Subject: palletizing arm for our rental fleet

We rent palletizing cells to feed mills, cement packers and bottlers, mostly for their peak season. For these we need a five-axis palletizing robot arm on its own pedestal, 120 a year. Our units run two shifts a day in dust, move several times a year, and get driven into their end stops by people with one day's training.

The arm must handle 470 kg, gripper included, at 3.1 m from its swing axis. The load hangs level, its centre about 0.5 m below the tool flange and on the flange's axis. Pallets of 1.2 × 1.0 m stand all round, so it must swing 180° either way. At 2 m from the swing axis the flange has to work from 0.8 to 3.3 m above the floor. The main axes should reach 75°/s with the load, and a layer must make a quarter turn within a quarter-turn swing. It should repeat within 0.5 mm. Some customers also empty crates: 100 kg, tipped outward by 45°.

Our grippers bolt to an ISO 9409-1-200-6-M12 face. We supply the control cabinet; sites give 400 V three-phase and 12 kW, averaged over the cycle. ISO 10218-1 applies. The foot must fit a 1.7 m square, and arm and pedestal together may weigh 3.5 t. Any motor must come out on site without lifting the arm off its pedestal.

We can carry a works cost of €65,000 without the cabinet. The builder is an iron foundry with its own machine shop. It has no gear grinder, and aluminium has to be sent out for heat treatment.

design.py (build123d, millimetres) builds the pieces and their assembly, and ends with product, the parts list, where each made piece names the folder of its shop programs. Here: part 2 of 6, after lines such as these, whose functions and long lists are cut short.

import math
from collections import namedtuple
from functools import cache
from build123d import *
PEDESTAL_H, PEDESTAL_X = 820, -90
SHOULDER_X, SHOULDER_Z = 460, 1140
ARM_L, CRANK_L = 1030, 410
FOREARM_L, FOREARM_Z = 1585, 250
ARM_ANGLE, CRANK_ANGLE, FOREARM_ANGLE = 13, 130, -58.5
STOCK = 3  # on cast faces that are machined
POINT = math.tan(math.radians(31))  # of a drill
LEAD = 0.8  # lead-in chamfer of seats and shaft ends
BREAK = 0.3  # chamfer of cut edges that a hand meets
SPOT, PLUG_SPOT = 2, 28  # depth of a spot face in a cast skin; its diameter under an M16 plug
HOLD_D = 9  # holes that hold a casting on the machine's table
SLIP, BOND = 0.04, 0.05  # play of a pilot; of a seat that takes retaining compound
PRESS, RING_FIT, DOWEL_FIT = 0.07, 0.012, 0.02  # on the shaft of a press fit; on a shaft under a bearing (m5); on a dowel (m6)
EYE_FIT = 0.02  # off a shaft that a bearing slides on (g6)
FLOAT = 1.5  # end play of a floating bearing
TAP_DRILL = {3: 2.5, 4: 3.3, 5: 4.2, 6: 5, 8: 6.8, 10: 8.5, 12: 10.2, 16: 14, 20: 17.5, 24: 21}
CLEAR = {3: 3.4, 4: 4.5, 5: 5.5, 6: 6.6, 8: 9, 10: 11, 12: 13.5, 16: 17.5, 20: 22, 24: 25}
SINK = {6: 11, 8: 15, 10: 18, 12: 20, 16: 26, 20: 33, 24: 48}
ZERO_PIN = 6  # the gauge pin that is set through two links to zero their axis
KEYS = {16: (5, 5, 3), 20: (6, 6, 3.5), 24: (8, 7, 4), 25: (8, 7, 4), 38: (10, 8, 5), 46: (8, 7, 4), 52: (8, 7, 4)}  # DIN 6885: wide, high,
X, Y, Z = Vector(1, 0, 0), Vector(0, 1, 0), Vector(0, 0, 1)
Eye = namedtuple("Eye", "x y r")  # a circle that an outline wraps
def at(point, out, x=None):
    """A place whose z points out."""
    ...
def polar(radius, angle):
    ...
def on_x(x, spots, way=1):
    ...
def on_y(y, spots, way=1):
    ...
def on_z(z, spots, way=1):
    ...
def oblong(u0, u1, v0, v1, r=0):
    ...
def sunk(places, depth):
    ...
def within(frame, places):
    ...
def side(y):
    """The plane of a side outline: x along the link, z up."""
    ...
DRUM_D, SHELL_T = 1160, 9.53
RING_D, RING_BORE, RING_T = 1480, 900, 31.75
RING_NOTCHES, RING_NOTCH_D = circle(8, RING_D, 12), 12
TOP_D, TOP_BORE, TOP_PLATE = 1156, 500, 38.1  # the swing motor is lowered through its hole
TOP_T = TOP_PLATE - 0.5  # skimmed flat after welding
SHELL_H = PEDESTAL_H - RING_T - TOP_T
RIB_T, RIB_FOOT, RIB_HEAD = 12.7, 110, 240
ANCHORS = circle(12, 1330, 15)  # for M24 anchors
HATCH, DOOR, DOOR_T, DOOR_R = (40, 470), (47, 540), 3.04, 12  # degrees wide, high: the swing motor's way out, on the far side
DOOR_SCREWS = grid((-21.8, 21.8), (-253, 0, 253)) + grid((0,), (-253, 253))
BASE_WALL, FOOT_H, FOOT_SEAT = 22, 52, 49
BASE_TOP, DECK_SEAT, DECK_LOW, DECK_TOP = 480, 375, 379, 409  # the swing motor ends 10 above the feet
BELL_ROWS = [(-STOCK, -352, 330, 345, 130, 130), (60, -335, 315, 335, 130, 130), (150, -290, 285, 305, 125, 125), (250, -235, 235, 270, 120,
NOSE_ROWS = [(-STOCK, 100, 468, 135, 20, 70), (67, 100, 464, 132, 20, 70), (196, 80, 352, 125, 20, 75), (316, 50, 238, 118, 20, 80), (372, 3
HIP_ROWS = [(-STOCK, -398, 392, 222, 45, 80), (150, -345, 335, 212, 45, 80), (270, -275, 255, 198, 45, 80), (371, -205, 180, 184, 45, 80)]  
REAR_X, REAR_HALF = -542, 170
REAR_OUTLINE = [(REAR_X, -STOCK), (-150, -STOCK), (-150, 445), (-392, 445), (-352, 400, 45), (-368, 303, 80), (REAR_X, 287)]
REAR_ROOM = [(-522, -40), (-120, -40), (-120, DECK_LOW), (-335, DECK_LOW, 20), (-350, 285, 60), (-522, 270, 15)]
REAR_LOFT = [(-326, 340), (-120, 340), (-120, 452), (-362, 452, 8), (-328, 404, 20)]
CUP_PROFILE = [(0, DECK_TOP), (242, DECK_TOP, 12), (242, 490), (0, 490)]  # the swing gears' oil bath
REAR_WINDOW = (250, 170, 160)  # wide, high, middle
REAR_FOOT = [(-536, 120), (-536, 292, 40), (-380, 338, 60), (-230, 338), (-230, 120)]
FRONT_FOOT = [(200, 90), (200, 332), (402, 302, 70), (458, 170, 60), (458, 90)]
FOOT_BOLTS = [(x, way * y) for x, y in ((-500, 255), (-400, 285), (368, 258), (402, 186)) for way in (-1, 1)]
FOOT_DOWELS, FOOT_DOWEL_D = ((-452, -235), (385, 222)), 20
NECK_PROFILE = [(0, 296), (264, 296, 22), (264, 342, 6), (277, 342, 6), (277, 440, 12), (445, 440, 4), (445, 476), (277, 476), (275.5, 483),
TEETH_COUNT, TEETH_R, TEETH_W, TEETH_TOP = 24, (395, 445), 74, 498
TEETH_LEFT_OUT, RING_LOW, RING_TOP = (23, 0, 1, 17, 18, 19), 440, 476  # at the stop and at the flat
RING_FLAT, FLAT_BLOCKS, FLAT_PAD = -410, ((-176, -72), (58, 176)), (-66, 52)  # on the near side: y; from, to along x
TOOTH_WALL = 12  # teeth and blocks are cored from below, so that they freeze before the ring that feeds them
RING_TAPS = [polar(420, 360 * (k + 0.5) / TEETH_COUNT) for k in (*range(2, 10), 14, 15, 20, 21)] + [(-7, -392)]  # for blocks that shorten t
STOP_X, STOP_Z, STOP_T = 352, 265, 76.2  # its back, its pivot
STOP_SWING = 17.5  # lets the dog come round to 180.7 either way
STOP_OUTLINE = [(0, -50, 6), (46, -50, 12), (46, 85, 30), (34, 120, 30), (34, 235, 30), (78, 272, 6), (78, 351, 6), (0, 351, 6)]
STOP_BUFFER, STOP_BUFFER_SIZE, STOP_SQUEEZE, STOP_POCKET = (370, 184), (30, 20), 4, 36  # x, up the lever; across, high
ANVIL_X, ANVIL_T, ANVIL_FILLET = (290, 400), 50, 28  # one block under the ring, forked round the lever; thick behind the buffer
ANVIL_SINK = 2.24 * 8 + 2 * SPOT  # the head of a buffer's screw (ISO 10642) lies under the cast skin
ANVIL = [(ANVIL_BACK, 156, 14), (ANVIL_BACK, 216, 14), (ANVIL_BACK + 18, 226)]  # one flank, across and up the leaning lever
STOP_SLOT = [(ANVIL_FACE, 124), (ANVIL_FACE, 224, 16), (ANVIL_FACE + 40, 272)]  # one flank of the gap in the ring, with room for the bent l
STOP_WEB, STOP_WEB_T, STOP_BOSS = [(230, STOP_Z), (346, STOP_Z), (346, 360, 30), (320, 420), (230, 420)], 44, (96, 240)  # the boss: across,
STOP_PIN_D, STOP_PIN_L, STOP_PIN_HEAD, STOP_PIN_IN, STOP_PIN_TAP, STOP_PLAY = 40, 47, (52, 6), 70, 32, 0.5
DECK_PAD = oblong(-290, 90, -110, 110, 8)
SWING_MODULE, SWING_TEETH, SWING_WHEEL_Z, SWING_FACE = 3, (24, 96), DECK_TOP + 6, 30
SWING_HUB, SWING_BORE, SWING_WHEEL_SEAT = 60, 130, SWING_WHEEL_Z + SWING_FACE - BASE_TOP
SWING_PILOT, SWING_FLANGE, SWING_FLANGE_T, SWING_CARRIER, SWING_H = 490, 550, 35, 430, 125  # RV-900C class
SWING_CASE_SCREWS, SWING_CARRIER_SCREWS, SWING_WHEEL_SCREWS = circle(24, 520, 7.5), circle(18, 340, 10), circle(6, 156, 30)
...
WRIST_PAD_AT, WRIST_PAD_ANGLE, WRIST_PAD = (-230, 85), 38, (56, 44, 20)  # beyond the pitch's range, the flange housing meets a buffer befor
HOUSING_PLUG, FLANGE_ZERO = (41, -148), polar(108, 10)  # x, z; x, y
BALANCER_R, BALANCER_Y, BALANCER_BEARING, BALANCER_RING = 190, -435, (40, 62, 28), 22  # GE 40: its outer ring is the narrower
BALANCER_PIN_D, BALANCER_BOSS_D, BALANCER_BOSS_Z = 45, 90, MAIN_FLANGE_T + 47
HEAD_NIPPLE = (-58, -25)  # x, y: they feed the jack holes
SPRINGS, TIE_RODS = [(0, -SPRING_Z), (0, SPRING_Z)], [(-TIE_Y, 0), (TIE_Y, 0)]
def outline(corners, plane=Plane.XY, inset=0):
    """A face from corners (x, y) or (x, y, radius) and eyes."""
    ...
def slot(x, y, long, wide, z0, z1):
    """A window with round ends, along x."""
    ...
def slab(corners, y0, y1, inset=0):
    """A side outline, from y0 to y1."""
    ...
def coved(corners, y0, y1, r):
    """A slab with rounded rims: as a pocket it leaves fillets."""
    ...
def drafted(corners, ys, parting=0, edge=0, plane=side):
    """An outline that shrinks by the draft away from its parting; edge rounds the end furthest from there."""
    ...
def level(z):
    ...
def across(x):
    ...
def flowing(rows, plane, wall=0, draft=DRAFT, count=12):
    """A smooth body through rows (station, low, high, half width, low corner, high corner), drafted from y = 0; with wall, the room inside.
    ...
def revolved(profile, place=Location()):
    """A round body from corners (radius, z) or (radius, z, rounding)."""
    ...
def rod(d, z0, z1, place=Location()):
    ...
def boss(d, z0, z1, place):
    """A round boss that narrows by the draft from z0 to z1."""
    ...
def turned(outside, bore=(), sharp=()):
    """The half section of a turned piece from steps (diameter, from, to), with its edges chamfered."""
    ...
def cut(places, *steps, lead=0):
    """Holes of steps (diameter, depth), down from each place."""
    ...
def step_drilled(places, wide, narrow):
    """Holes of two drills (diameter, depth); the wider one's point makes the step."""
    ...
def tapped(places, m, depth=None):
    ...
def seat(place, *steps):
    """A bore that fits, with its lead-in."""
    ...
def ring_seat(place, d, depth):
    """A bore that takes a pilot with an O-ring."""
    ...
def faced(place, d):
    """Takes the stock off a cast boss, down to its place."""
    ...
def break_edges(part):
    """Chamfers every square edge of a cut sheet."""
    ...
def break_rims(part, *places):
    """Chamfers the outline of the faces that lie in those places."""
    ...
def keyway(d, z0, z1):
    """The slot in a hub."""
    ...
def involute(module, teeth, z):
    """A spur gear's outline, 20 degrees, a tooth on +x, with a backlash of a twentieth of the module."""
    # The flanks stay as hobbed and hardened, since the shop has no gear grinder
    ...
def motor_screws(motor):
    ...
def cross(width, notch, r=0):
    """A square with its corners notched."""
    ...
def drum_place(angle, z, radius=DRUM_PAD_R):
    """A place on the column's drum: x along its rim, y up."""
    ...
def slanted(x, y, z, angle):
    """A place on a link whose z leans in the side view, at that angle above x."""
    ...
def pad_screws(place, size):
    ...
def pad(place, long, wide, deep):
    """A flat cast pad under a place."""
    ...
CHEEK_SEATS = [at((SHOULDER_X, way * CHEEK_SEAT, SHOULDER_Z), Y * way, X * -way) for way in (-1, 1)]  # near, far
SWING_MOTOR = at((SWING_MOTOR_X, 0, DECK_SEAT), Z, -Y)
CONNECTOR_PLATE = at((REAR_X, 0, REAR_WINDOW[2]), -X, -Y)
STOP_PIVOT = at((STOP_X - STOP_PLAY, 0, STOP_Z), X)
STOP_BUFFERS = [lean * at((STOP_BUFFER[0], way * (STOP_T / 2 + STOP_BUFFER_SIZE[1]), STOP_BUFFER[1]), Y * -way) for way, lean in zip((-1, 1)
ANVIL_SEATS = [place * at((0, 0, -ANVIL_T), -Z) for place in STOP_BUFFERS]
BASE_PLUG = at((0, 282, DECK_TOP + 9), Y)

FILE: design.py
ARM_STOPS = [*(slanted(ARM_STOP_AT[0], y, ARM_STOP_AT[1], 90 + ARM_ANGLE) for y in ARM_STOP_PLACES), slanted(REAR_STOP_AT[0], REAR_STOP_Y + 48, REAR_STOP_AT[1], ARM_BACK - 90)]
ARM_STOP_SCREWS = [screw for place in ARM_STOPS for screw in pad_screws(place, ARM_STOP_PAD)]
LEDGE, LEDGE_PAD = slanted(LEDGE_AT[0], LEDGE_Y, LEDGE_AT[1], 90 + LEDGE_ANGLE), (90, 60, 60)
ROD_PAD_PLACE = slanted(*ROD_PAD_AT, -90)
BASE_CLIPS = [at((-380, way * 91, 255), -Z, X * -way) for way in (-1, 1)]
(WEB_X, WEB_Z, _), WEB_TOP = CROSS_WEB[5], CROSS_WEB[4]
TROUGH = slanted(WEB_X, 0, WEB_Z, 90 + math.degrees(math.atan2(WEB_TOP[1] - WEB_Z, WEB_TOP[0] - WEB_X)))
TROUGH_TAPS, COLUMN_CLIP = within(TROUGH, on_z(0, TROUGH_SCREWS)), at((TROUGH_CLIP[0], TROUGH_Y[1], TROUGH_CLIP[1]), -Y)
ARM_CLIPS = [at((BAND_CLIP_X, BAND_Y + BAND_OUT, ARM_ENTRY[2] + 2), Z, -X), at((*FRONT_CLIP_AT, ARM_EXIT[2] + CLIP_OUT), Y)]
ARM_GROMMETS = [at(ARM_ENTRY, Z), at(ARM_EXIT, Y)]
NIPPLES = on_z(-TIP_R, [(ARM_L, way * NIPPLE_Y) for way in (-1, 1)], -1)  # on the arm's front, where the tail's web never passes
HEAD_NIPPLES = on_y(HEAD_NIPPLE[1], [(HEAD_NIPPLE[0], z) for y, z in SPRINGS], -1)
ARM_ZERO = at((ARM_ZERO_AT[0], EAR_Y[2], ARM_ZERO_AT[1]), Y)
CHEEK_ZERO = Pos(SHOULDER_X, CHEEK_Y - EAR_Y[2], SHOULDER_Z) * Rot(0, -ARM_ANGLE, 0) * ARM_ZERO
CHEEK_LOCK = Pos(SHOULDER_X, 0, SHOULDER_Z) * Rot(0, -LOCK_ANGLE, 0) * at((LOCK_R, -CHEEK_Y, 0), -Y)
DOG = drum_place(180, DOG_Z)
DOG_SEATS = on_z(0, [(u, 0) for u in DOG_SCREWS])
BASE_ZERO = Pos(BLOCK_AT[0], -DRUM_PAD_R - BLOCK_PIN, RING_TOP)
DOOR_PLACE = Pos(0, 0, (SHELL_H - DOOR[1]) / 2) * Rot(0, 0, 90 - DOOR[0] / 2)
DOOR_SEATS = [at((*polar(DRUM_D / 2, 90 + a), SHELL_H / 2 + z), (*polar(1, 90 + a), 0)) for a, z in DOOR_SCREWS]
ELBOW_STOP, ELBOW_PAD = slanted(82, 0, BOX_Z[0], -90), (60, 80, 46)
ZERO_BLOCK, ZERO_STUD = at((BLOCK_AT[0], -DRUM_PAD_R, BLOCK_AT[1]), -Y), at((*STUD_AT, -CRANK_EYE_R - 1), -Z)
TAIL_KEEPER = at((TAIL[0], FORK_Y[0], TAIL[1]), -Y, (polar(1, 250)[0], 0, polar(1, 250)[1]))
COWL_SEATS = [at((*polar(MAIN_MOTOR.square / 2, a), COWL_SCREW_Z), (*polar(1, a), 0)) for a in (0, 90, 180, 270)]
WRIST_PADS = [slanted(WRIST_PAD_AT[0], 0, way * WRIST_PAD_AT[1], way * WRIST_PAD_ANGLE) for way in (-1, 1)]
JOURNALS = [at((0, way * BOSS_Y, 0), Y * way) for way in (-1, 1)]
BRACKET_SEATS = [drum_place(angle, BRACKET_SCREW_Z) for angle in BRACKET_ANGLES]
SKIRT_SEATS = [drum_place(angle, SKIRT_HOLE[1], SKIRT_HOLE[0] + 1) for angle in BRACKET_ANGLES]
SIGHT_SEATS = [drum_place(*spot, SIGHT_R) for spot in SIGHT_HOLES]
ARM_LID, FOREARM_LID = (slanted(x, 0, z, slope - 90) for x, z, slope in (ARM_LID_AT, FOREARM_LID_AT))
PITCH_SEAT = at((0, PITCH_SEAT_Y, 0), -Y)
NECK_PLUG, NECK_ZERO = on_y(NECK_PAD_Y, [(NECK_PLUG_X, 0), (-CASE_ZERO[1], 0)])
RIM_SEATS = [slanted(x, RIM_Y, z, a) for a in RIM_HOLES for x, z in [polar(PITCH_FLANGE / 2, a)]]
HOUSING_PLUGS = [at((way * HOUSING_PLUG[0], 0, HOUSING_PLUG[1]), X * way) for way in (-1, 1)]
FOREARM_TAPS = [Pos(x, 0, z) for x, z in FOREARM_PADS]  # for the clips of the gripper's leads


# ================================================================ pedestal
def make_floor_ring():
    with BuildPart() as part:
        add(rod(RING_D, 0, RING_T))
        cut(on_z(RING_T, [(0, 0)]), (RING_BORE, RING_T))
        cut(on_z(RING_T, RING_NOTCHES), (RING_NOTCH_D, RING_T))
        break_edges(part)
        cut(on_z(RING_T, ANCHORS), (CLEAR[24], RING_T), lead=BREAK)
    return part.part


def half_drum(hatch=False):
    with BuildPart() as part:
        revolve(outline(oblong(DRUM_D / 2 - SHELL_T, DRUM_D / 2, 0, SHELL_H), Plane.XZ), Axis.Z, 180)
        if hatch:
            add(Pos(0, 0, (SHELL_H - HATCH[1]) / 2) * Rot(0, 0, 90 - HATCH[0] / 2) * drum_patch(*HATCH, DRUM_D / 2 - SHELL_T - 1, DRUM_D / 2 + 1), mode=Mode.SUBTRACT)
        break_edges(part)
    return part.part


def make_pedestal_shell():
    return half_drum()


def drum_patch(angle, high, r0, r1):
    """A patch of the drum with round corners, from the x axis round and from z = 0 up."""
    patch = Solid.revolve(outline(oblong(r0, r1, 0, high), Plane.XZ), angle, Axis.Z)
    return patch.fillet(DOOR_R, [e for e in patch.edges() if abs(e.length - r1 + r0) < 0.01])


def make_hatch_shell():
    """The far half of the drum"""
    with BuildPart() as part:
        add(half_drum(hatch=True))
        cut(sunk(DOOR_SEATS, -1), (8, SHELL_T + 2))
    return part.part


def make_pedestal_door():
    with BuildPart() as part:
        add(drum_patch(*DOOR, DRUM_D / 2, DRUM_D / 2 + DOOR_T))
        break_edges(part)
        cut(within(DOOR_PLACE.inverse(), sunk(DOOR_SEATS, -DOOR_T - 1)), (CLEAR[8], DOOR_T + 2))
    return part.part


def make_pedestal_rib():
    with BuildPart() as part:
        extrude(outline([(0, 0), (RIB_FOOT, 0), (RIB_FOOT, SHELL_H - 2 * RIB_HEAD + RIB_FOOT), (RIB_HEAD, SHELL_H - 30), (RIB_HEAD, SHELL_H), (0, SHELL_H)]), RIB_T)
    return part.part


def make_pedestal_top():
    with BuildPart() as part:
        add(rod(TOP_D, 0, TOP_T))
        cut(on_z(TOP_T, [(0, 0)]), (TOP_BORE, TOP_T))
        chamfer(part.edges().group_by(Axis.Z)[-1], LEAD)
        cut(on_z(TOP_T, [(x - PEDESTAL_X, y) for x, y in FOOT_BOLTS]), (24, TOP_T))
        cut(on_z(TOP_T, [(x - PEDESTAL_X, y) for x, y in FOOT_DOWELS]), (FOOT_DOWEL_D, 20))
    return part.part


# ================================================================ base and axis 1
@cache
def base_room():
    with BuildPart() as room:
        add(flowing(BELL_ROWS, level, BASE_WALL + 3, 0, 7))
        add(flowing(HIP_ROWS, level, BASE_WALL + 4, 0, 7))
        add(flowing(NOSE_ROWS, level, BASE_WALL + 5, 0, 7))
        add(slab(REAR_ROOM, BASE_WALL - REAR_HALF, REAR_HALF - BASE_WALL))
        add(revolved([(0, 316), (228, 316, 8), (232, DECK_TOP), (0, DECK_TOP)]))
        split(bisect_by=level(DECK_LOW), keep=Keep.BOTTOM)
        add(slab(REAR_LOFT, BASE_WALL + 2 - REAR_HALF, REAR_HALF - BASE_WALL - 2) - rod(SWING_FLANGE + 10, DECK_LOW - 2, 460))
        add(rod(TUBE_FLANGE + 10, DECK_SEAT - STOCK, DECK_TOP), mode=Mode.SUBTRACT)
        extrude(outline(oblong(-100, 100, -100, 110, 12), Plane(SWING_MOTOR * Pos(0, 0, -STOCK))), 20, mode=Mode.SUBTRACT)
        add([pad(place, CLIP_W + 8, 30, 50) for place in BASE_CLIPS], mode=Mode.SUBTRACT)
    return room.part


def fanned(flank, x0, x1):
    """A block between a flank that leans with the stop's lever and its mirror image."""
    cos, sin = polar(1, STOP_SWING)
    corners = [(way * (u * cos + v * sin), STOP_Z + v * cos - u * sin, *r) for way in (1, -1) for u, v, *r in flank[::way]]
    return Solid.extrude(outline(corners, Plane.YZ.offset(x0)), X * (x1 - x0))


def stop_slot():
    gap = fanned(STOP_SLOT, STOP_X - ANVIL_FILLET - 2, TEETH_R[1] + 10)
    return gap.fillet(ANVIL_FILLET, gap.faces().sort_by(Axis.X)[0].edges().filter_by(Axis.Y, reverse=True))


def ring_pocket(x0, x1, y0, y1):
    """The hollow under a tooth with those sides."""
    return drafted(oblong(x0 + TOOTH_WALL, x1 - TOOTH_WALL, y0 + TOOTH_WALL, y1 - TOOTH_WALL, 8), (RING_LOW - 1, RING_TOP), RING_LOW - 1, 4, level)


@cache
def base_casting():
    with BuildPart() as part:
        add(flowing(BELL_ROWS, level, 0, 0, 7))
        add(flowing(HIP_ROWS, level, 0, 0, 7))
        add(flowing(NOSE_ROWS, level, 0, 0, 7))
        add(slab(REAR_OUTLINE, -REAR_HALF, REAR_HALF))
        for foot in (REAR_FOOT, FRONT_FOOT):
            add([drafted([(x, way * y, *r) for x, y, *r in foot], (-STOCK, FOOT_H), plane=level) for way in (-1, 1)])
        add(revolved(NECK_PROFILE))
        tooth = drafted(oblong(TEETH_R[0], TEETH_R[1] - 3, -TEETH_W / 2, TEETH_W / 2, 4), (470, TEETH_TOP), 470, plane=level)
        turns = [Rot(0, 0, 360 * k / TEETH_COUNT) for k in range(TEETH_COUNT) if k not in TEETH_LEFT_OUT]
        add([turn * tooth for turn in turns])
        add([turn * ring_pocket(TEETH_R[0], TEETH_R[1] - 3, -TEETH_W / 2, TEETH_W / 2) for turn in turns], mode=Mode.SUBTRACT)
        add([ring_pocket(*block, RING_FLAT, RING_FLAT + 46) for block in FLAT_BLOCKS], mode=Mode.SUBTRACT)
        add(slab(oblong(-200, 200, RING_LOW - 10, TEETH_TOP), RING_FLAT, RING_FLAT - 60), mode=Mode.SUBTRACT)
        add([slab(oblong(*block, RING_TOP - 8, TEETH_TOP, 4), RING_FLAT, RING_FLAT + 46) for block in FLAT_BLOCKS])
        add(slab(oblong(*FLAT_PAD, RING_TOP - 8, RING_TOP + 5, 2), RING_FLAT + 4, RING_FLAT + 46))
        add(fanned(ANVIL, *ANVIL_X))
        add(stop_slot(), mode=Mode.SUBTRACT)
        add([rod(STOP_POCKET, 0, STOP_BUFFER_SIZE[1], place) for place in STOP_BUFFERS], mode=Mode.SUBTRACT)
        add(slab(STOP_WEB, -STOP_WEB_T / 2, STOP_WEB_T / 2))
        add(boss(40, -20, 0, BASE_PLUG))
        add(base_room(), mode=Mode.SUBTRACT)
        add(boss(STOP_BOSS[0], STOP_BOSS[1] - STOP_X, 0, STOP_PIVOT))
        cut([STOP_PIVOT], (STOP_PIN_D - 2 * STOCK, STOP_PIN_IN))
        extrude(outline(oblong(-REAR_WINDOW[0] / 2, REAR_WINDOW[0] / 2, -REAR_WINDOW[1] / 2, REAR_WINDOW[1] / 2, 15), Plane(CONNECTOR_PLATE)), 30, both=True, mode=Mode.SUBTRACT)
        add(revolved(CUP_PROFILE), mode=Mode.SUBTRACT)
        add([rod(TUBE_D - 2 * STOCK, DECK_SEAT - 20, DECK_TOP + 6), rod(84, -10, 40, SWING_MOTOR)], mode=Mode.SUBTRACT)
        cut(on_z(FOOT_H, FOOT_BOLTS), (SINK[24], FOOT_H - FOOT_SEAT))  # the bolts' seats are cast in
    return part.part


def make_base():
    with BuildPart() as part:
        add(base_casting())
        split(bisect_by=Plane.XY)
        faced(Pos(0, 0, BASE_TOP), SWING_FLANGE + 6)
        ring_seat(Pos(0, 0, BASE_TOP), SWING_PILOT, 40)
        tapped(on_z(BASE_TOP, SWING_CASE_SCREWS), 12)
        cut(on_z(FOOT_SEAT, FOOT_BOLTS), (CLEAR[24], FOOT_SEAT))
        cut(on_z(0, FOOT_DOWELS, -1), (FOOT_DOWEL_D, 24))
        cut(on_z(RING_LOW, RING_TAPS, -1), (12, 24), (TAP_DRILL[12], 30))
        cut([BASE_ZERO], (ZERO_PIN, 16))
        extrude(outline(DECK_PAD, level(DECK_SEAT)), -STOCK, mode=Mode.SUBTRACT)
        ring_seat(at((0, 0, DECK_SEAT), -Z), TUBE_D, DECK_TOP - DECK_SEAT)
        seat(SWING_MOTOR * Rot(180, 0, 0), (MAIN_MOTOR.pilot, MOTOR_RECESS))
        tapped(within(SWING_MOTOR, on_z(0, motor_screws(MAIN_MOTOR), -1)), 12, 21)
        tapped(on_z(DECK_SEAT, TUBE_SCREWS, -1), 6)
        tapped(within(CONNECTOR_PLATE, on_z(0, PLATE_SCREWS)), 6)
        r = STOP_PIN_D / 2
        add(revolved([(0, 0), (r, 0), (r, -STOP_PIN_IN), (0, -STOP_PIN_IN - r * POINT)], STOP_PIVOT), mode=Mode.SUBTRACT)
        tapped(sunk([STOP_PIVOT], STOP_PIN_IN), 12, STOP_PIN_TAP)
        cut(sunk(ANVIL_SEATS, -SPOT), (CLEAR[8], ANVIL_T + SPOT), lead=(ANVIL_SINK - CLEAR[8]) / 2)
        cut([BASE_PLUG], (16, 20), (TAP_DRILL[16], 56))
        tapped(BASE_CLIPS, 8)
    return part.part


def make_stop_lever():
    with BuildPart() as part:
        extrude(outline(STOP_OUTLINE), STOP_T)
        break_edges(part)
        cut([at((0, 0, STOP_T / 2), -X)], (STOP_PIN_D, 50))
    return part.part


def make_stop_pin():
    """Its end seats in the cone that the drill leaves."""
    r, bore, head, top = (STOP_PIN_D - 0.1) / 2, CLEAR[12] / 2, STOP_PIN_HEAD[0] / 2, STOP_PIN_L + STOP_PIN_HEAD[1]
    end = -STOP_PIN_IN - (r - bore - 1) * POINT
    with BuildPart() as part:
        add(revolved([(bore, end), (bore + 1, end), (r, -STOP_PIN_IN), (r, STOP_PIN_L), (head, STOP_PIN_L), (head, top - LEAD), (head - LEAD, top), (bore, top)]))
    return part.part


def make_connector_plate():
    with BuildPart() as part:
        with BuildSketch():
            RectangleRounded(PLATE_W, PLATE_H, 10)
            with Locations([(-u, 0) for u in SOCKETS]):
                RectangleRounded(*SOCKET_CUT, 3, mode=Mode.SUBTRACT)
        extrude(amount=PLATE_T)
        cut(on_z(PLATE_T, PLATE_SCREWS), (CLEAR[6], PLATE_T))
        cut(on_z(PLATE_T, [(a - u, b) for u in SOCKETS for a, b in SOCKET_SCREWS]), (4, PLATE_T))
        cut(on_z(PLATE_T, [(a - BOARD_AT[0], b + BOARD_AT[1]) for a, b in BOARD_HOLES]), (4.2, PLATE_T))
        cut(on_z(PLATE_T, [(-EARTH_STUD[0], EARTH_STUD[1])]), (CLEAR[8], PLATE_T))
        cut(on_z(PLATE_T, [(-AIR_INLET[0], AIR_INLET[1])]), (12.5, PLATE_T))
    return part.part


def make_signal_board():
    with BuildPart() as part:
        extrude(outline(oblong(-BOARD_W / 2, BOARD_W / 2, -BOARD_H / 2, BOARD_H / 2)), BOARD_T)
        cut(on_z(BOARD_T, BOARD_HOLES), (3.2, BOARD_T))
    return part.part


def make_cable_tube():
    """Carries the harness through axis 1 and keeps the oil in"""
    top, (nose, long) = TUBE_TOP - DECK_SEAT, TUBE_NOSE
    outside = [(TUBE_FLANGE, -TUBE_T, 0), (TUBE_D - SLIP, 0, TUBE_GROOVE[1]), TUBE_GROOVE, (TUBE_D - SLIP, TUBE_GROOVE[2], top - long), (nose, top)]
    with BuildPart() as part:
        revolve(turned(outside, [(TUBE_BORE, -TUBE_T, top)], sharp=TUBE_GROOVE[1:]), Axis.Z)
        cut(on_z(0, TUBE_SCREWS), (CLEAR[6], TUBE_T))
    return part.part


def spur_gear(module, teeth, face, bore, hub=None):
    """Teeth from z = 0 up; the hub (diameter, length) lies below."""
    with BuildPart() as part:
        extrude(involute(module, teeth, 0), face, dir=Z)
        if hub:
            add(revolved([(0, 0), (hub[0] / 2, 0), (hub[0] / 2, LEAD - hub[1]), (hub[0] / 2 - LEAD, -hub[1]), (0, -hub[1])]))
        low = -hub[1] if hub else 0
        add(revolved([(0, low), (bore / 2 + LEAD, low), (bore / 2, low + LEAD), (bore / 2, face - LEAD), (bore / 2 + LEAD, face), (0, face)]), mode=Mode.SUBTRACT)
        if bore in KEYS:
            keyway(bore, low, face)
    return part.part


def make_swing_pinion():
    return spur_gear(SWING_MODULE, SWING_TEETH[0], SWING_FACE + 2, MAIN_MOTOR.shaft, (SWING_HUB, SWING_WHEEL_Z - DECK_SEAT - MAIN_MOTOR.collar))


def make_swing_wheel():
    with BuildPart() as part:
        add(spur_gear(SWING_MODULE, SWING_TEETH[1], SWING_FACE, SWING_BORE))
        cut(on_z(0, SWING_WHEEL_SCREWS, -1), (SINK[8], 9), (CLEAR[8], SWING_FACE))
    return part.part


# ================================================================ column
@cache
def column_casting():
    with BuildPart() as room:
        for half, corners in CHEEK_POCKETS.items():
            add(coved(corners, -half, half, 8))
        add(rod(MAIN_FLANGE + 14, -CHEEK_Y, CHEEK_Y, at((SHOULDER_X, 0, SHOULDER_Z), Y)), mode=Mode.SUBTRACT)
        extrude(outline(oblong(-400, 800, 600, 1400), side(0)), CHEEK_IN, both=True)
        add(slab(CROSS_WEB, -CHEEK_Y, CHEEK_Y), mode=Mode.SUBTRACT)
    with BuildPart() as part:
        add(flowing(COLUMN_ROWS, level, count=22))
        add(room.part, mode=Mode.SUBTRACT)
        add(revolved(DRUM_PROFILE))
        for way, cheek in zip((-1, 1), CHEEK_SEATS):
            add(boss(MAIN_FLANGE + 12, -30, STOCK, cheek))
            add(slab([LIFT_EYE, (118, 940), (182, 1062)], way * LIFT_Y[0], way * LIFT_Y[1]))
        add(slab(MARK_LUG, -LIFT_Y[1], -LIFT_Y[0]))
        add([slab(ARM_STOP_LUG, -ARM_STOP_Y, ARM_STOP_Y), slab(REAR_STOP_LUG, REAR_STOP_Y, ARM_STOP_Y)])
        add(slab(REAR_STOP_POCKET, 0, ARM_STOP_Y - 30), mode=Mode.SUBTRACT)
        add([pad(drum_place(angle, BRACKET_PAD_Z), BRACKET_W + 6, 84, 16) for angle in BRACKET_ANGLES])
        add([pad(drum_place(*LABEL_AT), LABEL_SIZE[0] + 6, LABEL_SIZE[1] + 4, 20), pad(ZERO_BLOCK * Pos(0, 0, STOCK), BLOCK_SIZE[0] + 4, BLOCK_SIZE[1] + 1, 16 + STOCK)])
        add([pad(DOG, DOG_SIZE[1] + 16, DOG_SIZE[2] + 16, DOG_BOSS), *(pad(place, *SIGHT_BOSS, 26) for place in SIGHT_SEATS)])
        cut(sunk(CHEEK_SEATS, -STOCK), (MAIN_PILOT - 2 * STOCK, 36), (MAIN_PILOT + 6, CHEEK_SEAT - CHEEK_IN + 5))
        cut(on_z(590, [(0, 0)], -1), (SWING_CARRIER - 2 * STOCK, FLOOR_Z - STOCK - 590), (TUBE_D + 6, 70))
    return part.part

def make_column():
    with BuildPart() as part:
        add(column_casting())
        for cheek in CHEEK_SEATS:
            faced(cheek, MAIN_FLANGE + 20)
            ring_seat(cheek, MAIN_PILOT, 34)
            tapped(within(cheek, on_z(0, RING_SCREWS)), 12)
        underside = at((0, 0, FLOOR_Z - LINK_RECESS), -Z)
        faced(underside, SWING_CARRIER + 60)
        seat(underside, (SWING_CARRIER, LINK_RECESS), (TUBE_D + 20, LINK_RECESS + 12))
        cut(on_z(654, SWING_CARRIER_SCREWS), (SINK[16], 654 - FLOOR_SEAT), (CLEAR[16], 60))
        cut(on_z(654, DRUM_DRAINS), (HOLD_D, 90), lead=BREAK)
        step_drilled([CHEEK_ZERO], (2 * ZERO_PIN, CHEEK_Y - CHEEK_IN - ZERO_GUIDE), (ZERO_PIN, CHEEK_Y - CHEEK_IN))
        cut([CHEEK_LOCK], (LOCK_D, CHEEK_Y - CHEEK_IN))
        tapped(SKIRT_SEATS, 6)
        cut(SIGHT_SEATS, (16, 20), (TAP_DRILL[16], 42))
        cut(on_y(-CHEEK_SEAT, [LIFT_EYE[:2]], -1), (LIFT_HOLE, 2 * CHEEK_SEAT))
        cut(on_y(-CHEEK_SEAT, [LEAD_HOLE], -1), (LEAD_HOLE_D, 2 * CHEEK_SEAT))
        tapped([*BRACKET_SEATS, *TROUGH_TAPS], 8)
        cut(on_z(654, [VENT_AT]), (PLUG_SPOT, SPOT), (16, 20), (TAP_DRILL[16], 60))
        tapped(within(drum_place(*LABEL_AT), on_z(0, [(u, 0) for u in LABEL_SCREWS])), 4)
        extrude(outline(BLOCK_SEAT, Plane(ZERO_BLOCK)), 2 * STOCK, dir=-Y, mode=Mode.SUBTRACT)
        tapped(pad_screws(ZERO_BLOCK, BLOCK_SIZE), 6)
        cut(within(ZERO_BLOCK, on_z(0, BLOCK_DOWELS)), (BLOCK_DOWEL[0], BLOCK_DOWEL[1] / 2))
        tapped(within(DOG, DOG_SEATS), 20, DOG_TAP)
        cut([DOG], (DOG_DOWEL[0], DOG_DOWEL[1] / 2))
        tapped(ARM_STOP_SCREWS, 8)
        cut(on_y(-LIFT_Y[1], [MARK_AT], -1), (16, LIFT_Y[1] - LIFT_Y[0]))
    return part.part


def make_stop_dog():
    long, wide, high = DOG_SIZE
    with BuildPart() as part:
        Box(wide, high, long, align=(Align.CENTER, Align.CENTER, Align.MIN))
        cut(sunk(DOG_SEATS, -long), (SINK[20], long - DOG_GRIP), (CLEAR[20], long))
        cut([at((0, 0, 0), -Z)], (DOG_DOWEL[0], DOG_DOWEL[1] / 2 + 2))
    return part.part


def make_zero_block():
    with BuildPart() as part:
        Box(*BLOCK_SIZE, align=(Align.CENTER, Align.CENTER, Align.MIN))
        cut(sunk(pad_screws(Location(), BLOCK_SIZE), -BLOCK_SIZE[2]), (SINK[6], 7), (CLEAR[6], BLOCK_SIZE[2]))
        cut(on_y(BLOCK_SIZE[1] / 2, [(0, BLOCK_PIN)]), (ZERO_PIN, BLOCK_SIZE[1]))
        cut(on_z(0, BLOCK_DOWELS, -1), (BLOCK_DOWEL[0], BLOCK_DOWEL[1] / 2 + 1))
    return part.part


def make_name_plate():
    with BuildPart() as part:
        with BuildSketch():
            RectangleRounded(*LABEL_SIZE, 3)
        extrude(amount=LABEL_T)
        cut(on_z(LABEL_T, [(u, 0) for u in LABEL_SCREWS]), (CLEAR[4], LABEL_T))
    return part.part


def make_lead_bracket():
    with BuildPart() as part:
        extrude(outline(oblong(-BRACKET_W / 2, BRACKET_W / 2, *BRACKET_Z, 4)), BRACKET_T)
        cut(on_z(BRACKET_T, [(0, BRACKET_SCREW_Z)]), (CLEAR[8], BRACKET_T))
        cut(on_z(BRACKET_T, [(u, BRACKET_Z[1] - 12) for u in HOOD_SCREWS]), (5, BRACKET_T))
    return part.part


def make_near_hood():
    """Turns the motor's leads into the cheek; open toward the cheek and at its top."""
    with BuildPart() as part:
        extrude(outline(HOOD_OUTLINE, level(HOOD_DEEP)), 70, dir=-Z)
        extrude(outline([(-31, 677, 3), (27.5, 677, 3), (40.3, 745), (-31, 745)], level(HOOD_DEEP - HOOD_WALL)), 70, dir=-Z, mode=Mode.SUBTRACT)
        split(bisect_by=Plane(drum_place(BRACKET_ANGLES[1], 0).inverse() * Location(side(-HOOD_Y))))
        extrude(outline(oblong(-BRACKET_W / 2, BRACKET_W / 2, BRACKET_Z[1] - 22, 676, 3), level(BRACKET_T)), 5, dir=Z)
        cut(on_z(BRACKET_T + 5, [(u, BRACKET_Z[1] - 12) for u in HOOD_SCREWS]), (CLEAR[5], 5))
    return part.part


def make_far_hood():
    with BuildPart() as part:
        add(make_near_hood())
        mirror(about=Plane.YZ, mode=Mode.REPLACE)
    return part.part


def trough_holes():
    """In a wall: x, z, diameter."""
    clip_ = (TROUGH.inverse() * COLUMN_CLIP).position
    return [(clip_.X, clip_.Z, CLEAR[8]), *((x, z, CLEAR[6]) for x, z in TROUGH_TIES)]


def trough_side(y, low):
    """A wall from y on, whose foot lies at the height low and turns to the near side."""
    t = TROUGH_T
    foot = [(TROUGH_EDGE, low), (y + t, low, 2 * t), (y + t, TROUGH_SILL), (y, TROUGH_SILL), (y, low + t, t), (TROUGH_EDGE, low + t)]
    with BuildPart() as part:
        extrude(outline(foot, Plane.YZ), TROUGH_L, dir=X)
        add(slab(TROUGH_WALL, y, y + t))
        break_edges(part)
        cut(on_z(low + t, TROUGH_SCREWS), (CLEAR[8], t))
        for x, z, d in trough_holes():
            cut(on_y(y + t, [(x, z)]), (d, t))
    return part.part


def make_far_trough_side():
    """Its foot is the trough's floor."""
    return trough_side(TROUGH_Y[1], 0)


def make_near_trough_side():
    return trough_side(TROUGH_Y[0] - TROUGH_T, TROUGH_T)


# ================================================================ shoulder drives
@cache
def motor_flange_shell():
    low = MAIN_FLANGE_T - STOCK
    with BuildPart() as part:
        add(boss(MAIN_FLANGE, low, MOTOR_RING_Z + STOCK, Location()))
        add(boss(MOTOR_HUB_D, MOTOR_RING_Z, MOTOR_SEAT_Z + STOCK, Location()))
        add(drafted(DRAIN_BOSS, (MOTOR_SEAT_Z, MOTOR_SEAT_Z + STOCK + DRAIN_BOSS_H), MOTOR_SEAT_Z, plane=level))
        add(boss(BALANCER_BOSS_D, low, BALANCER_BOSS_Z + STOCK, Pos(0, BALANCER_R, 0)))
    return part.part


def motor_flange_room():
    low = MAIN_FLANGE_T - STOCK
    return boss(MAIN_BACK - 2 * STOCK, low, MAIN_FLANGE_T + 13, Location()) + boss(76, low, MOTOR_SEAT_Z + 40, Location())


def make_motor_flange():
    """One piece for both cheeks; the balancer's pin is fitted on the near one."""
    with BuildPart() as part:
        add(motor_flange_shell())
        add(motor_flange_room(), mode=Mode.SUBTRACT)
        split(bisect_by=level(MAIN_FLANGE_T))
        ring_seat(at((0, 0, MAIN_FLANGE_T), -Z), MAIN_BACK, 12)
        extrude(outline(MOTOR_PAD, level(MOTOR_SEAT_Z)), STOCK, mode=Mode.SUBTRACT)
        seat(Pos(0, 0, MOTOR_SEAT_Z), (MAIN_MOTOR.pilot, MOTOR_RECESS))
        faced(Pos(0, BALANCER_R, BALANCER_BOSS_Z), BALANCER_BOSS_D + 6)
        seat(Pos(0, BALANCER_R, BALANCER_BOSS_Z), (BALANCER_PIN_D, BALANCER_BOSS_Z - MAIN_FLANGE_T))
        cut(on_z(MOTOR_RING_Z + STOCK, RING_SCREWS), (SINK[12], STOCK), (CLEAR[12], 30))
        cut(on_z(MOTOR_SEAT_Z, motor_screws(MAIN_MOTOR)), (12, 40))
        cut(on_z(MOTOR_SEAT_Z + STOCK + DRAIN_BOSS_H, OIL_PLUGS), (SINK[16], STOCK + DRAIN_BOSS_H), (16, 46))
        cut(on_z(MOTOR_RING_Z + STOCK, JACK_HOLES), (10, 30))
    return part.part


def cowl_body(wall=0):
    corners = cross(MAIN_MOTOR.square + 2 * (COWL_GAP + COWL_WALL) + 0.1, COWL_NOTCH, 8)
    body = Solid.make_loft([outline(corners, level(z), wall + COWL_DRAFT * (COWL_SCREW_Z - z)).outer_wire() for z in (COWL_Z[0], COWL_Z[1] + wall)], ruled=True)
    return body.fillet(COWL_ROUND - wall, body.faces().sort_by(Axis.Z)[0].edges())


def cowl_moulding():
    holes = [(9 * (i + j % 2 / 2), 7.8 * j) for i in range(-9, 10) for j in range(-10, 11)]
    with BuildPart() as part:
        add(cowl_body())
        add(cowl_body(COWL_WALL), mode=Mode.SUBTRACT)
        cut(on_z(COWL_Z[1], FAN_SCREWS, -1), (CLEAR[4], COWL_WALL))
        cut(on_z(COWL_Z[1], [p for p in holes if 12 < math.hypot(*p) < GRILLE_D / 2 - 8], -1), (6.5, COWL_WALL))
    return part.part


def make_motor_cowl():
    """The fan blows through it, along the motor's flanks."""
    with BuildPart() as part:
        add(cowl_moulding())
        cut(sunk(COWL_SEATS, -COWL_GAP - COWL_WALL - 1), (CLEAR[5], COWL_WALL + 2))
    return part.part


# ================================================================ lower arm, crank, rod
@cache
def lower_arm_shell():
    tip = at((ARM_L, 0, 0), Y)
    with BuildPart() as part:
        add(flowing(ARM_ROWS, across))
        add(slab(CRANK_RELIEF, -220, HUB_NEAR + 4), mode=Mode.SUBTRACT)
        add([boss(2 * HUB_R, 0, y, at((0, 0, 0), Y)) for y in (HUB_NEAR - STOCK, LINK_Y + STOCK)])
        add([boss(2 * TIP_R, 0, way * (TIP_Y + STOCK), tip) for way in (-1, 1)])
        add([pad(LEDGE, LEDGE_PAD[0] + 10, LEDGE_PAD[1] + 24, 20), *(pad(place, CLIP_W + 8, 30, 26) for place in ARM_CLIPS), *(pad(place, 16, 16, 8) for place in NIPPLES)])
        add([rod(ARM_CABLE_HOLE + 24, -20, 0, place) for place in ARM_GROMMETS])
        add([slab(FRONT_EAR, EAR_Y[0], EAR_Y[2]), slab(REAR_EAR, *EAR_Y[1:])])
        add(ARM_LID * slot(0, 0, *ARM_LID_SIZE, -12, 0))
        add(drafted(oblong(ARM_PAD[0] - 30, ARM_PAD[0] + 30, ARM_PAD[1], ARM_PAD[1] + 24, 4), (-40, 0, 40)))
    return part.part


@cache
def lower_arm_room():
    with BuildPart() as part:
        add(flowing(ARM_ROWS, across, ARM_WALL))
        add(slab(CRANK_RELIEF, -220, HUB_NEAR + 4 + ARM_WALL, -ARM_WALL), mode=Mode.SUBTRACT)
        add([rod(2 * HUB_R - 20, LINK_Y - 52, 220, at((0, 0, 0), Y)), rod(2 * HUB_R - 90, -100, HUB_NEAR + SUPPORT[2] + 10, at((0, 0, 0), Y))], mode=Mode.SUBTRACT)
        add([rod(2 * TIP_R - 10, TIP_IN, 160, at((ARM_L, 0, 0), Y * way)) for way in (-1, 1)], mode=Mode.SUBTRACT)
        add([pad(LEDGE, LEDGE_PAD[0] + 10, LEDGE_PAD[1] + 36, 30), *(pad(place, CLIP_W + 8, 30, 28) for place in ARM_CLIPS)], mode=Mode.SUBTRACT)
        add(rod(2 * HUB_R - 50, HUB_NEAR + SUPPORT[2] + 10, LINK_Y - 52, at((0, 0, 0), Y)))
        add([rod(HUB_RIB_D, HUB_NEAR, LINK_Y, place) for place in on_y(0, HUB_RIBS)], mode=Mode.SUBTRACT)
        add(rod(MAIN_CARRIER - 2 * STOCK, LINK_Y - LINK_RECESS + STOCK, LINK_Y + 60, at((0, 0, 0), Y)))
        add([rod(SUPPORT[1] - 8, HUB_NEAR - 60, LINK_Y + 60, at((0, 0, 0), Y)), rod(ELBOW_INNER_SEAL[1] - 2 * STOCK, -TIP_Y - 50, TIP_Y + 50, at((ARM_L, 0, 0), Y))])
        add([rod(ELBOW_BEARING[1] - 2 * STOCK, ELBOW_BEARING_Y - ELBOW_BEARING[2] + STOCK, TIP_Y + 50, at((ARM_L, 0, 0), Y * way)) for way in (-1, 1)])
        add([*(rod(ARM_CABLE_HOLE, -50, 70, place) for place in ARM_GROMMETS), ARM_LID * slot(0, 0, *ARM_WINDOW, -90, 66)])
    return part.part


def make_lower_arm():
    with BuildPart() as arm:
        add(lower_arm_shell())
        add(lower_arm_room(), mode=Mode.SUBTRACT)
        far, near = at((0, LINK_Y, 0), Y), at((0, HUB_NEAR, 0), -Y)
        faced(far, 2 * HUB_R + 10)
        seat(far, (MAIN_CARRIER, LINK_RECESS))
        tapped(on_y(LINK_Y - LINK_RECESS, CARRIER_SCREWS), 16, 30)
        faced(near, 2 * HUB_R + 4)
        seat(near, (SUPPORT[1], SUPPORT[2] + FLOAT))
        for way in (-1, 1):
            faced(at((ARM_L, way * TIP_Y, 0), Y * way), 2 * TIP_R + 4)
            seat(at((ARM_L, way * TIP_Y, 0), Y * way), (ELBOW_BEARING[1], TIP_Y - ELBOW_BEARING_Y + ELBOW_BEARING[2]), (ELBOW_INNER_SEAL[1], TIP_Y - TIP_IN))
        cut(NIPPLES, (6, 10), (TAP_DRILL[6], NIPPLE_DEEP))
        cut([ARM_ZERO], (ZERO_PIN, 16))
        tapped([*pad_screws(LEDGE, LEDGE_PAD), *ARM_CLIPS], 8)
        cut(within(ARM_LID, on_z(0, ARM_LID_SCREWS)), (6, 12), (TAP_DRILL[6], 24))
        cut(on_y(LINK_Y, ARM_HOLDS), (HOLD_D, 2 * LINK_Y))
    with BuildPart() as part:
        add(arm.part, rotation=(0, -ARM_ON_TABLE, 0))
    return part.part


def make_arm_lid():
    """The harness is drawn in through the window under it."""
    with BuildPart() as part:
        add(slot(0, 0, *ARM_LID_SIZE, 0, ARM_LID_T))
        cut(on_z(ARM_LID_T, ARM_LID_SCREWS), (CLEAR[6], ARM_LID_T))
    return part.part


def crank_hub(grow=0):
    starts = [FORK_Y[0] - STOCK - grow, *(end + grow for r, end in CRANK_HUB)]
    steps = [(r + grow, y) for (r, _), *ends in zip(CRANK_HUB, starts, starts[1:]) for y in ends]
    return revolved([(0, starts[0]), *steps, (0, starts[-1])], at((0, 0, 0), Y))


@cache
def crank_casting():
    axis = at((0, 0, 0), Y)
    with BuildPart() as part:
        add(drafted(CRANK_OUTLINE, FORK_Y, FORK_Y[0]))
        add(crank_hub())
        add(boss(SUPPORT[0] + 22, FORK_Y[1] - 5, HUB_NEAR + SUPPORT[2] + STOCK, axis))
        add(drafted([Eye(CRANK_L - KEEPER_ARM, 0, 20), Eye(CRANK_L, 0, 42)], (FORK_Y[1] - 5, FORK_Y[1] + STOCK), FORK_Y[1]))
        add([slab(STUD_LUG, FORK_Y[0], MOUTH_Y[0] - 1), pad(ZERO_STUD, STUD_D + 10, STUD_D - 1, 6)])
        for corners, ys in ((CRANK_SLOT, SLOT_Y), (CRANK_POCKET, SLOT_Y), (CRANK_MOUTH, MOUTH_Y)):
            add(slab(corners, *ys) - crank_hub(0.5), mode=Mode.SUBTRACT)
        add(revolved([(0, -220), (72, -220), (68, -104, 12), (40, -98), (40, 0), (0, 0)], axis), mode=Mode.SUBTRACT)
    return part.part


def make_crank():
    axis = at((0, 0, 0), Y)
    with BuildPart() as part:
        add(crank_casting())
        faced(at((0, FORK_Y[0], 0), -Y), 2 * CRANK_HUB[0][0] + 4)
        cut(on_y(FORK_Y[1], CRANK_HOLDS), (HOLD_D, FORK_Y[1] - FORK_Y[0]))
        cut(on_y(FORK_Y[0], [(LOCK_R, 0)], -1), (LOCK_D, LOCK_DEEP))
        seat(at((0, FORK_Y[0], 0), -Y), (MAIN_CARRIER, LINK_RECESS))
        tapped(on_y(FORK_Y[0] + LINK_RECESS, CARRIER_SCREWS, -1), 16, 30)
        end, r = HUB_NEAR + SUPPORT[2], (SUPPORT[0] + RING_FIT) / 2
        add(revolved([(r, HUB_NEAR), (80, HUB_NEAR), (80, 0), (0, 0), (0, end), (r - LEAD, end), (r, end - LEAD)], axis), mode=Mode.SUBTRACT)
        faced(at((CRANK_L - 10, FORK_Y[1], 0), Y), 120)
        seat(at((CRANK_L, FORK_Y[1], 0), Y), (PIN_HEAD, FORK_Y[1] - FORK_Y[0]))
        tapped(on_y(FORK_Y[1], [(CRANK_L - KEEPER_ARM, 0)]), 8)
        tapped([ZERO_STUD], 6)
    return part.part


def make_zero_stud():
    with BuildPart() as part:
        revolve(turned([(STUD_D, 0, STUD_L)]), Axis.Z)
        cut([Pos(0, 0, STUD_L)], (CLEAR[6], STUD_L))
    return part.part


@cache
def rod_shell():
    with BuildPart() as part:
        add(drafted(ROD_OUTLINE, (-ROD_THIN, 0, ROD_THIN)))
        add(drafted(ROD_BODY, (-ROD_WIDE, 0, ROD_WIDE)))
        for way in (-1, 1):
            add([boss(52, ROD_WIDE - 5, ROD_SEAT_Y, place) for place in on_y(0, WEIGHT_SCREWS, way)])
            add([boss(2 * ROD_EYE_R - 10, 20, ROD_THIN + 3 + STOCK, place) for place in on_y(0, [(0, 0), (ARM_L, 0)], way)])
        add(pad(ROD_PAD_PLACE, ROD_PAD[0] + 6, ROD_PAD[1] + 6, 14))
    return part.part


@cache
def rod_room():
    with BuildPart() as part:
        add(slab(ROD_ROOM, ROD_WALL - ROD_WIDE, ROD_WIDE - ROD_WALL))
        add([rod(50, -60, 60, place) for place in on_y(0, WEIGHT_SCREWS)], mode=Mode.SUBTRACT)
        add(pad(ROD_PAD_PLACE, ROD_PAD[0] + 6, ROD_PAD[1] + 6, 30), mode=Mode.SUBTRACT)
        add([rod(56, -25, 70, Pos(x, 0, z)) for x, z in ROD_WINDOWS])
        wide, step = ROD_BEARING[1] / 2 - STOCK, ROD_BEARING[2] - STOCK
        add([revolved([(0, -70), (wide, -70), (wide, step), (wide - 5, step), (wide - 5, 70), (0, 70)], place) for place in on_y(0, [(0, 0), (ARM_L, 0)])])
    return part.part


def make_rod():
    eye_y = ROD_THIN + 3
    with BuildPart() as part:
        add(rod_shell())
        add(rod_room(), mode=Mode.SUBTRACT)
        for way in (-1, 1):
            for place in on_y(way * eye_y, [(0, 0), (ARM_L, 0)], way):
                faced(place, 2 * ROD_EYE_R)
        for place in on_y(-eye_y, [(0, 0), (ARM_L, 0)], -1):
            seat(place, (ROD_BEARING[1] + BOND, eye_y + ROD_BEARING[2]), (ROD_BEARING[1] - 10, 2 * eye_y))
        cut(on_y(ROD_SEAT_Y, WEIGHT_SCREWS), (CLEAR[16], 2 * ROD_SEAT_Y))
        tapped(pad_screws(ROD_PAD_PLACE, ROD_PAD), 8)
    return part.part


def make_near_weight():
    with BuildPart() as part:
        add(slab(NEAR_WEIGHT, -ROD_SEAT_Y - NEAR_WEIGHT_T, -ROD_SEAT_Y))
        break_edges(part)
        tapped(on_y(-ROD_SEAT_Y, WEIGHT_SCREWS), 16, 36)
    return part.part


@cache
def far_weight_shell():
    """Its bridge lies over the rod and runs out in a fin."""
    with BuildPart() as part:
        add(drafted(FAR_WEIGHT, (FAR_PARTING, ROD_SEAT_Y + FAR_WEIGHT_T), FAR_PARTING, 12))
        add(drafted(WEIGHT_BRIDGE, (FAR_PARTING, 3 - ROD_SEAT_Y), FAR_PARTING))
        add([boss(48, FAR_PARTING, ROD_SEAT_Y, place) for place in on_y(0, WEIGHT_SCREWS)])
        add([boss(34, ROD_SEAT_Y + FAR_WEIGHT_T, ROD_SEAT_Y + WEIGHT_GRIP + SPOT, place) for place in on_y(0, WEIGHT_SCREWS)], mode=Mode.SUBTRACT)  # cast wells for the screws
    return part.part


@cache
def far_weight_room():
    floor = ROD_SEAT_Y + FAR_WEIGHT_T - WEIGHT_WALL
    with BuildPart() as part:
        add(slab(FAR_POCKETS[0], 3 - ROD_SEAT_Y, floor) - slab(WEIGHT_RIB, -ROD_SEAT_Y, floor))
        add([slab(FAR_POCKETS[1], FAR_PARTING, floor), slab(FIN_POCKET, 28 - ROD_SEAT_Y, FAR_PARTING)])
        add([rod(52, FAR_PARTING, floor, place) for place in on_y(0, WEIGHT_SCREWS)], mode=Mode.SUBTRACT)
    return part.part


def make_far_weight():
    with BuildPart() as part:
        add(far_weight_shell())
        add(far_weight_room(), mode=Mode.SUBTRACT)
        cut(on_y(ROD_SEAT_Y + WEIGHT_GRIP + SPOT, WEIGHT_SCREWS), (SINK[16], SPOT), (CLEAR[16], WEIGHT_GRIP + SPOT))
    return part.part


def make_rod_pin():
    """z from the middle of the fork; its shoulder bears on the inner rings."""
    half = (FORK_Y[1] - FORK_Y[0]) / 2
    with BuildPart() as part:
        revolve(turned([(PIN_HEAD - SLIP, -half, -ROD_BEARING[2]), (PIN_D, -ROD_BEARING[2], half - 1)]), Axis.Z)
        tapped(on_z(half - 1, KEEPER_SCREWS), 8)
    return part.part


def make_pin_sleeve():
    half = (FORK_Y[1] - FORK_Y[0]) / 2
    with BuildPart() as part:
        revolve(turned([(PIN_HEAD - SLIP, ROD_BEARING[2], half)], [(PIN_D + SLIP, ROD_BEARING[2], half)]), Axis.Z)
    return part.part


def make_pin_keeper():
    with BuildPart() as part:
        extrude(outline([Eye(0, 0, PIN_HEAD / 2 + 2), Eye(KEEPER_ARM, 0, 11)]), KEEPER_T, dir=Z)
        cut(on_z(KEEPER_T, [*KEEPER_SCREWS, (KEEPER_ARM, 0)]), (CLEAR[8], KEEPER_T))
    return part.part


# ================================================================ elbow and forearm
@cache
def elbow_housing_casting():
    with BuildPart() as part:
        add(drafted(NEAR_CHEEK, (-FORK_IN, 3 - FORK_OUT), -FORK_IN, 4))
        add(drafted(FAR_CHEEK, (FORK_IN, FORK_OUT - 3), FORK_IN, 4))
        extrude(outline(BOX_ARCH, Plane.YZ.offset(4)), 105, dir=X)
        extrude(outline(CHEEK_SECTION, Plane.YZ), 600, both=True, mode=Mode.INTERSECT)
        extrude(outline(BOX_OUTLINE, Plane.YZ.offset(BOX_X[0] - STOCK)), BOX_X[1] - BOX_X[0] + 2 * STOCK, dir=X)
        add(slab(TAIL_BLOCK, -FORK_IN - 5, FORK_Y[1]))
        add([boss(2 * BOSS_R, -BOSS_ROOT, STOCK, place) for place in JOURNALS])
        add(drafted(KEEPER_BOSS, (-KEEPER_ROOT, STOCK), -KEEPER_ROOT, plane=level).moved(TAIL_KEEPER))
        add([coved(TAIL_TOP, -FORK_IN, FORK_IN, TAIL_FILLET), coved(TAIL_CHANNEL, -FORK_IN, SLOT_Y[1], TAIL_FILLET), slab(TAIL_SLOT, *SLOT_Y)], mode=Mode.SUBTRACT)
        add([drafted(corners, (-FORK_OUT - 1, deep - FORK_OUT), -FORK_OUT) for corners, deep in ((TAIL_POCKET, 14), (TAIL_CRESCENT, 6))], mode=Mode.SUBTRACT)
        add(slab(CHEEK_TAB, *CHEEK_TAB_Y))
        extrude(outline(oblong(-GEAR_ROOM[0], GEAR_ROOM[0], *GEAR_ROOM[1:], 18), Plane.YZ.offset(BOX_FLOOR - STOCK)), 110, dir=-X, mode=Mode.SUBTRACT)
        extrude(outline(GEAR_BAYS, Plane.YZ.offset(BOX_FLOOR - STOCK)), 58, dir=-X, mode=Mode.SUBTRACT)
        cut([at((BOX_X[1] + STOCK, 0, FOREARM_Z), X)], (OUTER_REAR_SEAL[1] - 2 * STOCK, 40))
        cut(sunk(JOURNALS, -STOCK), (JOURNAL_D - 2 * STOCK, BOSS_Y - FORK_IN + STOCK))
        cut(sunk([TAIL_KEEPER], -STOCK), (PIN_HEAD - 2 * STOCK, 140))
    return part.part

def make_elbow_housing():
    with BuildPart() as part:
        add(elbow_housing_casting())
        for place in JOURNALS:
            faced(place, 2 * BOSS_R + 4)
            seat(place, (JOURNAL_D, BOSS_Y - FORK_IN))
            tapped(within(place, on_z(0, JOURNAL_SCREWS)), 10, 24)
            step_drilled(within(place, on_z(0, JOURNAL_HOLDS)), *JOURNAL_HOLD_STEPS)
        faced(TAIL_KEEPER, 112)
        seat(TAIL_KEEPER, (PIN_HEAD, FORK_Y[1] - FORK_Y[0]))
        tapped([TAIL_KEEPER * Pos(KEEPER_ARM, 0, 0)], 8)
        split(bisect_by=Plane.YZ.offset(BOX_X[1]), keep=Keep.BOTTOM)
        seat(at((BOX_X[1], 0, FOREARM_Z), X), (90, 18 + 2 * FLOAT), (OUTER_REAR_SEAL[1], 40))
        cut(on_y(FORK_OUT - 3, ELBOW_PLUGS), (10, 24))
        cut(on_x(BOX_X[1], JOINT_DOWELS), (12, 16))
        extrude(outline(REAR_PAD, Plane.YZ.offset(BOX_X[0])), 2 * STOCK, dir=-X, mode=Mode.SUBTRACT)
        cut(on_x(BOX_FLOOR - STOCK, JOINT_SCREWS, -1), (SINK[16], STOCK), (CLEAR[16], 40))
        tapped(on_x(BOX_X[0], MOTOR_PLATE_SCREWS, -1), 8, 20)
        cut(on_x(BOX_X[0], MOTOR_PLATE_DOWELS, -1), (8, 14))
        tapped(on_z(BOX_Z[1], BRIDGE_SCREWS), 6)
        tapped(on_y(FORK_Y[1], [(CLAMP_X, z) for z in CLAMP_SCREWS]), 8)
        tapped(pad_screws(ELBOW_STOP, ELBOW_PAD), 6)
        break_rims(part, *JOURNALS, at((BOX_X[1], 0, 0), X))
    return part.part


def journal_steps():
    shoulder = ELBOW_BEARING_Y + ELBOW_SHIM - BOSS_Y
    return [(SPACER_SPIGOT[0], SPACER_Y - SPACER_SPIGOT[1] - BOSS_Y, SPACER_Y - BOSS_Y), (ELBOW_BEARING[0] + RING_FIT, SPACER_Y - BOSS_Y, shoulder),
            (ELBOW_SEAL[0], shoulder, FORK_IN - BOSS_Y), (JOURNAL_D - SLIP, FORK_IN - BOSS_Y, 0), (JOURNAL_FLANGE, 0, JOURNAL_T)]


def trunnion_seat(start=BOSS_Y):
    """Where an eye of the balancer slides on (g6): diameter, from, to, outward from start."""
    shoulder = -BALANCER_Y - start - BALANCER_BEARING[2] / 2
    return BALANCER_BEARING[0] - EYE_FIT, shoulder, shoulder + BALANCER_BEARING[2] - 1


def make_near_journal():
    """It runs on outward as the balancer's trunnion."""
    (d, shoulder, end), steps = trunnion_seat(), journal_steps()
    with BuildPart() as part:
        revolve(turned(steps + [(76, JOURNAL_T, shoulder - 24), (50, shoulder - 24, shoulder), (d, shoulder, end)]), Axis.Z)
        cut(on_z(JOURNAL_T, JOURNAL_SCREWS), (CLEAR[10], JOURNAL_T))
        tapped(on_z(steps[0][1], [(0, 0)], -1), 24)
        tapped(on_z(end, [(0, 0)]), 12)
    return part.part


def make_far_journal():
    steps = journal_steps()
    with BuildPart() as part:
        revolve(turned(steps, [(CLEAR[24], steps[0][1], TIE_NUT_Z), (66, TIE_NUT_Z, JOURNAL_T)]), Axis.Z)
        cut(on_z(JOURNAL_T, JOURNAL_SCREWS), (CLEAR[10], JOURNAL_T))
    return part.part


def make_elbow_spacer():
    """The tie rod's pull passes through it, so that the shims alone set the bearings' preload"""
    return tube(SPACER_D, SPACER_WALL, -SPACER_Y, SPACER_Y)


def make_elbow_cap():
    with BuildPart() as part:
        revolve(turned([(66 + PRESS, -10, 0), (76, 0, 10)], [(58, -10, 6), (0, 6, 10)]), Axis.Z)
    return part.part
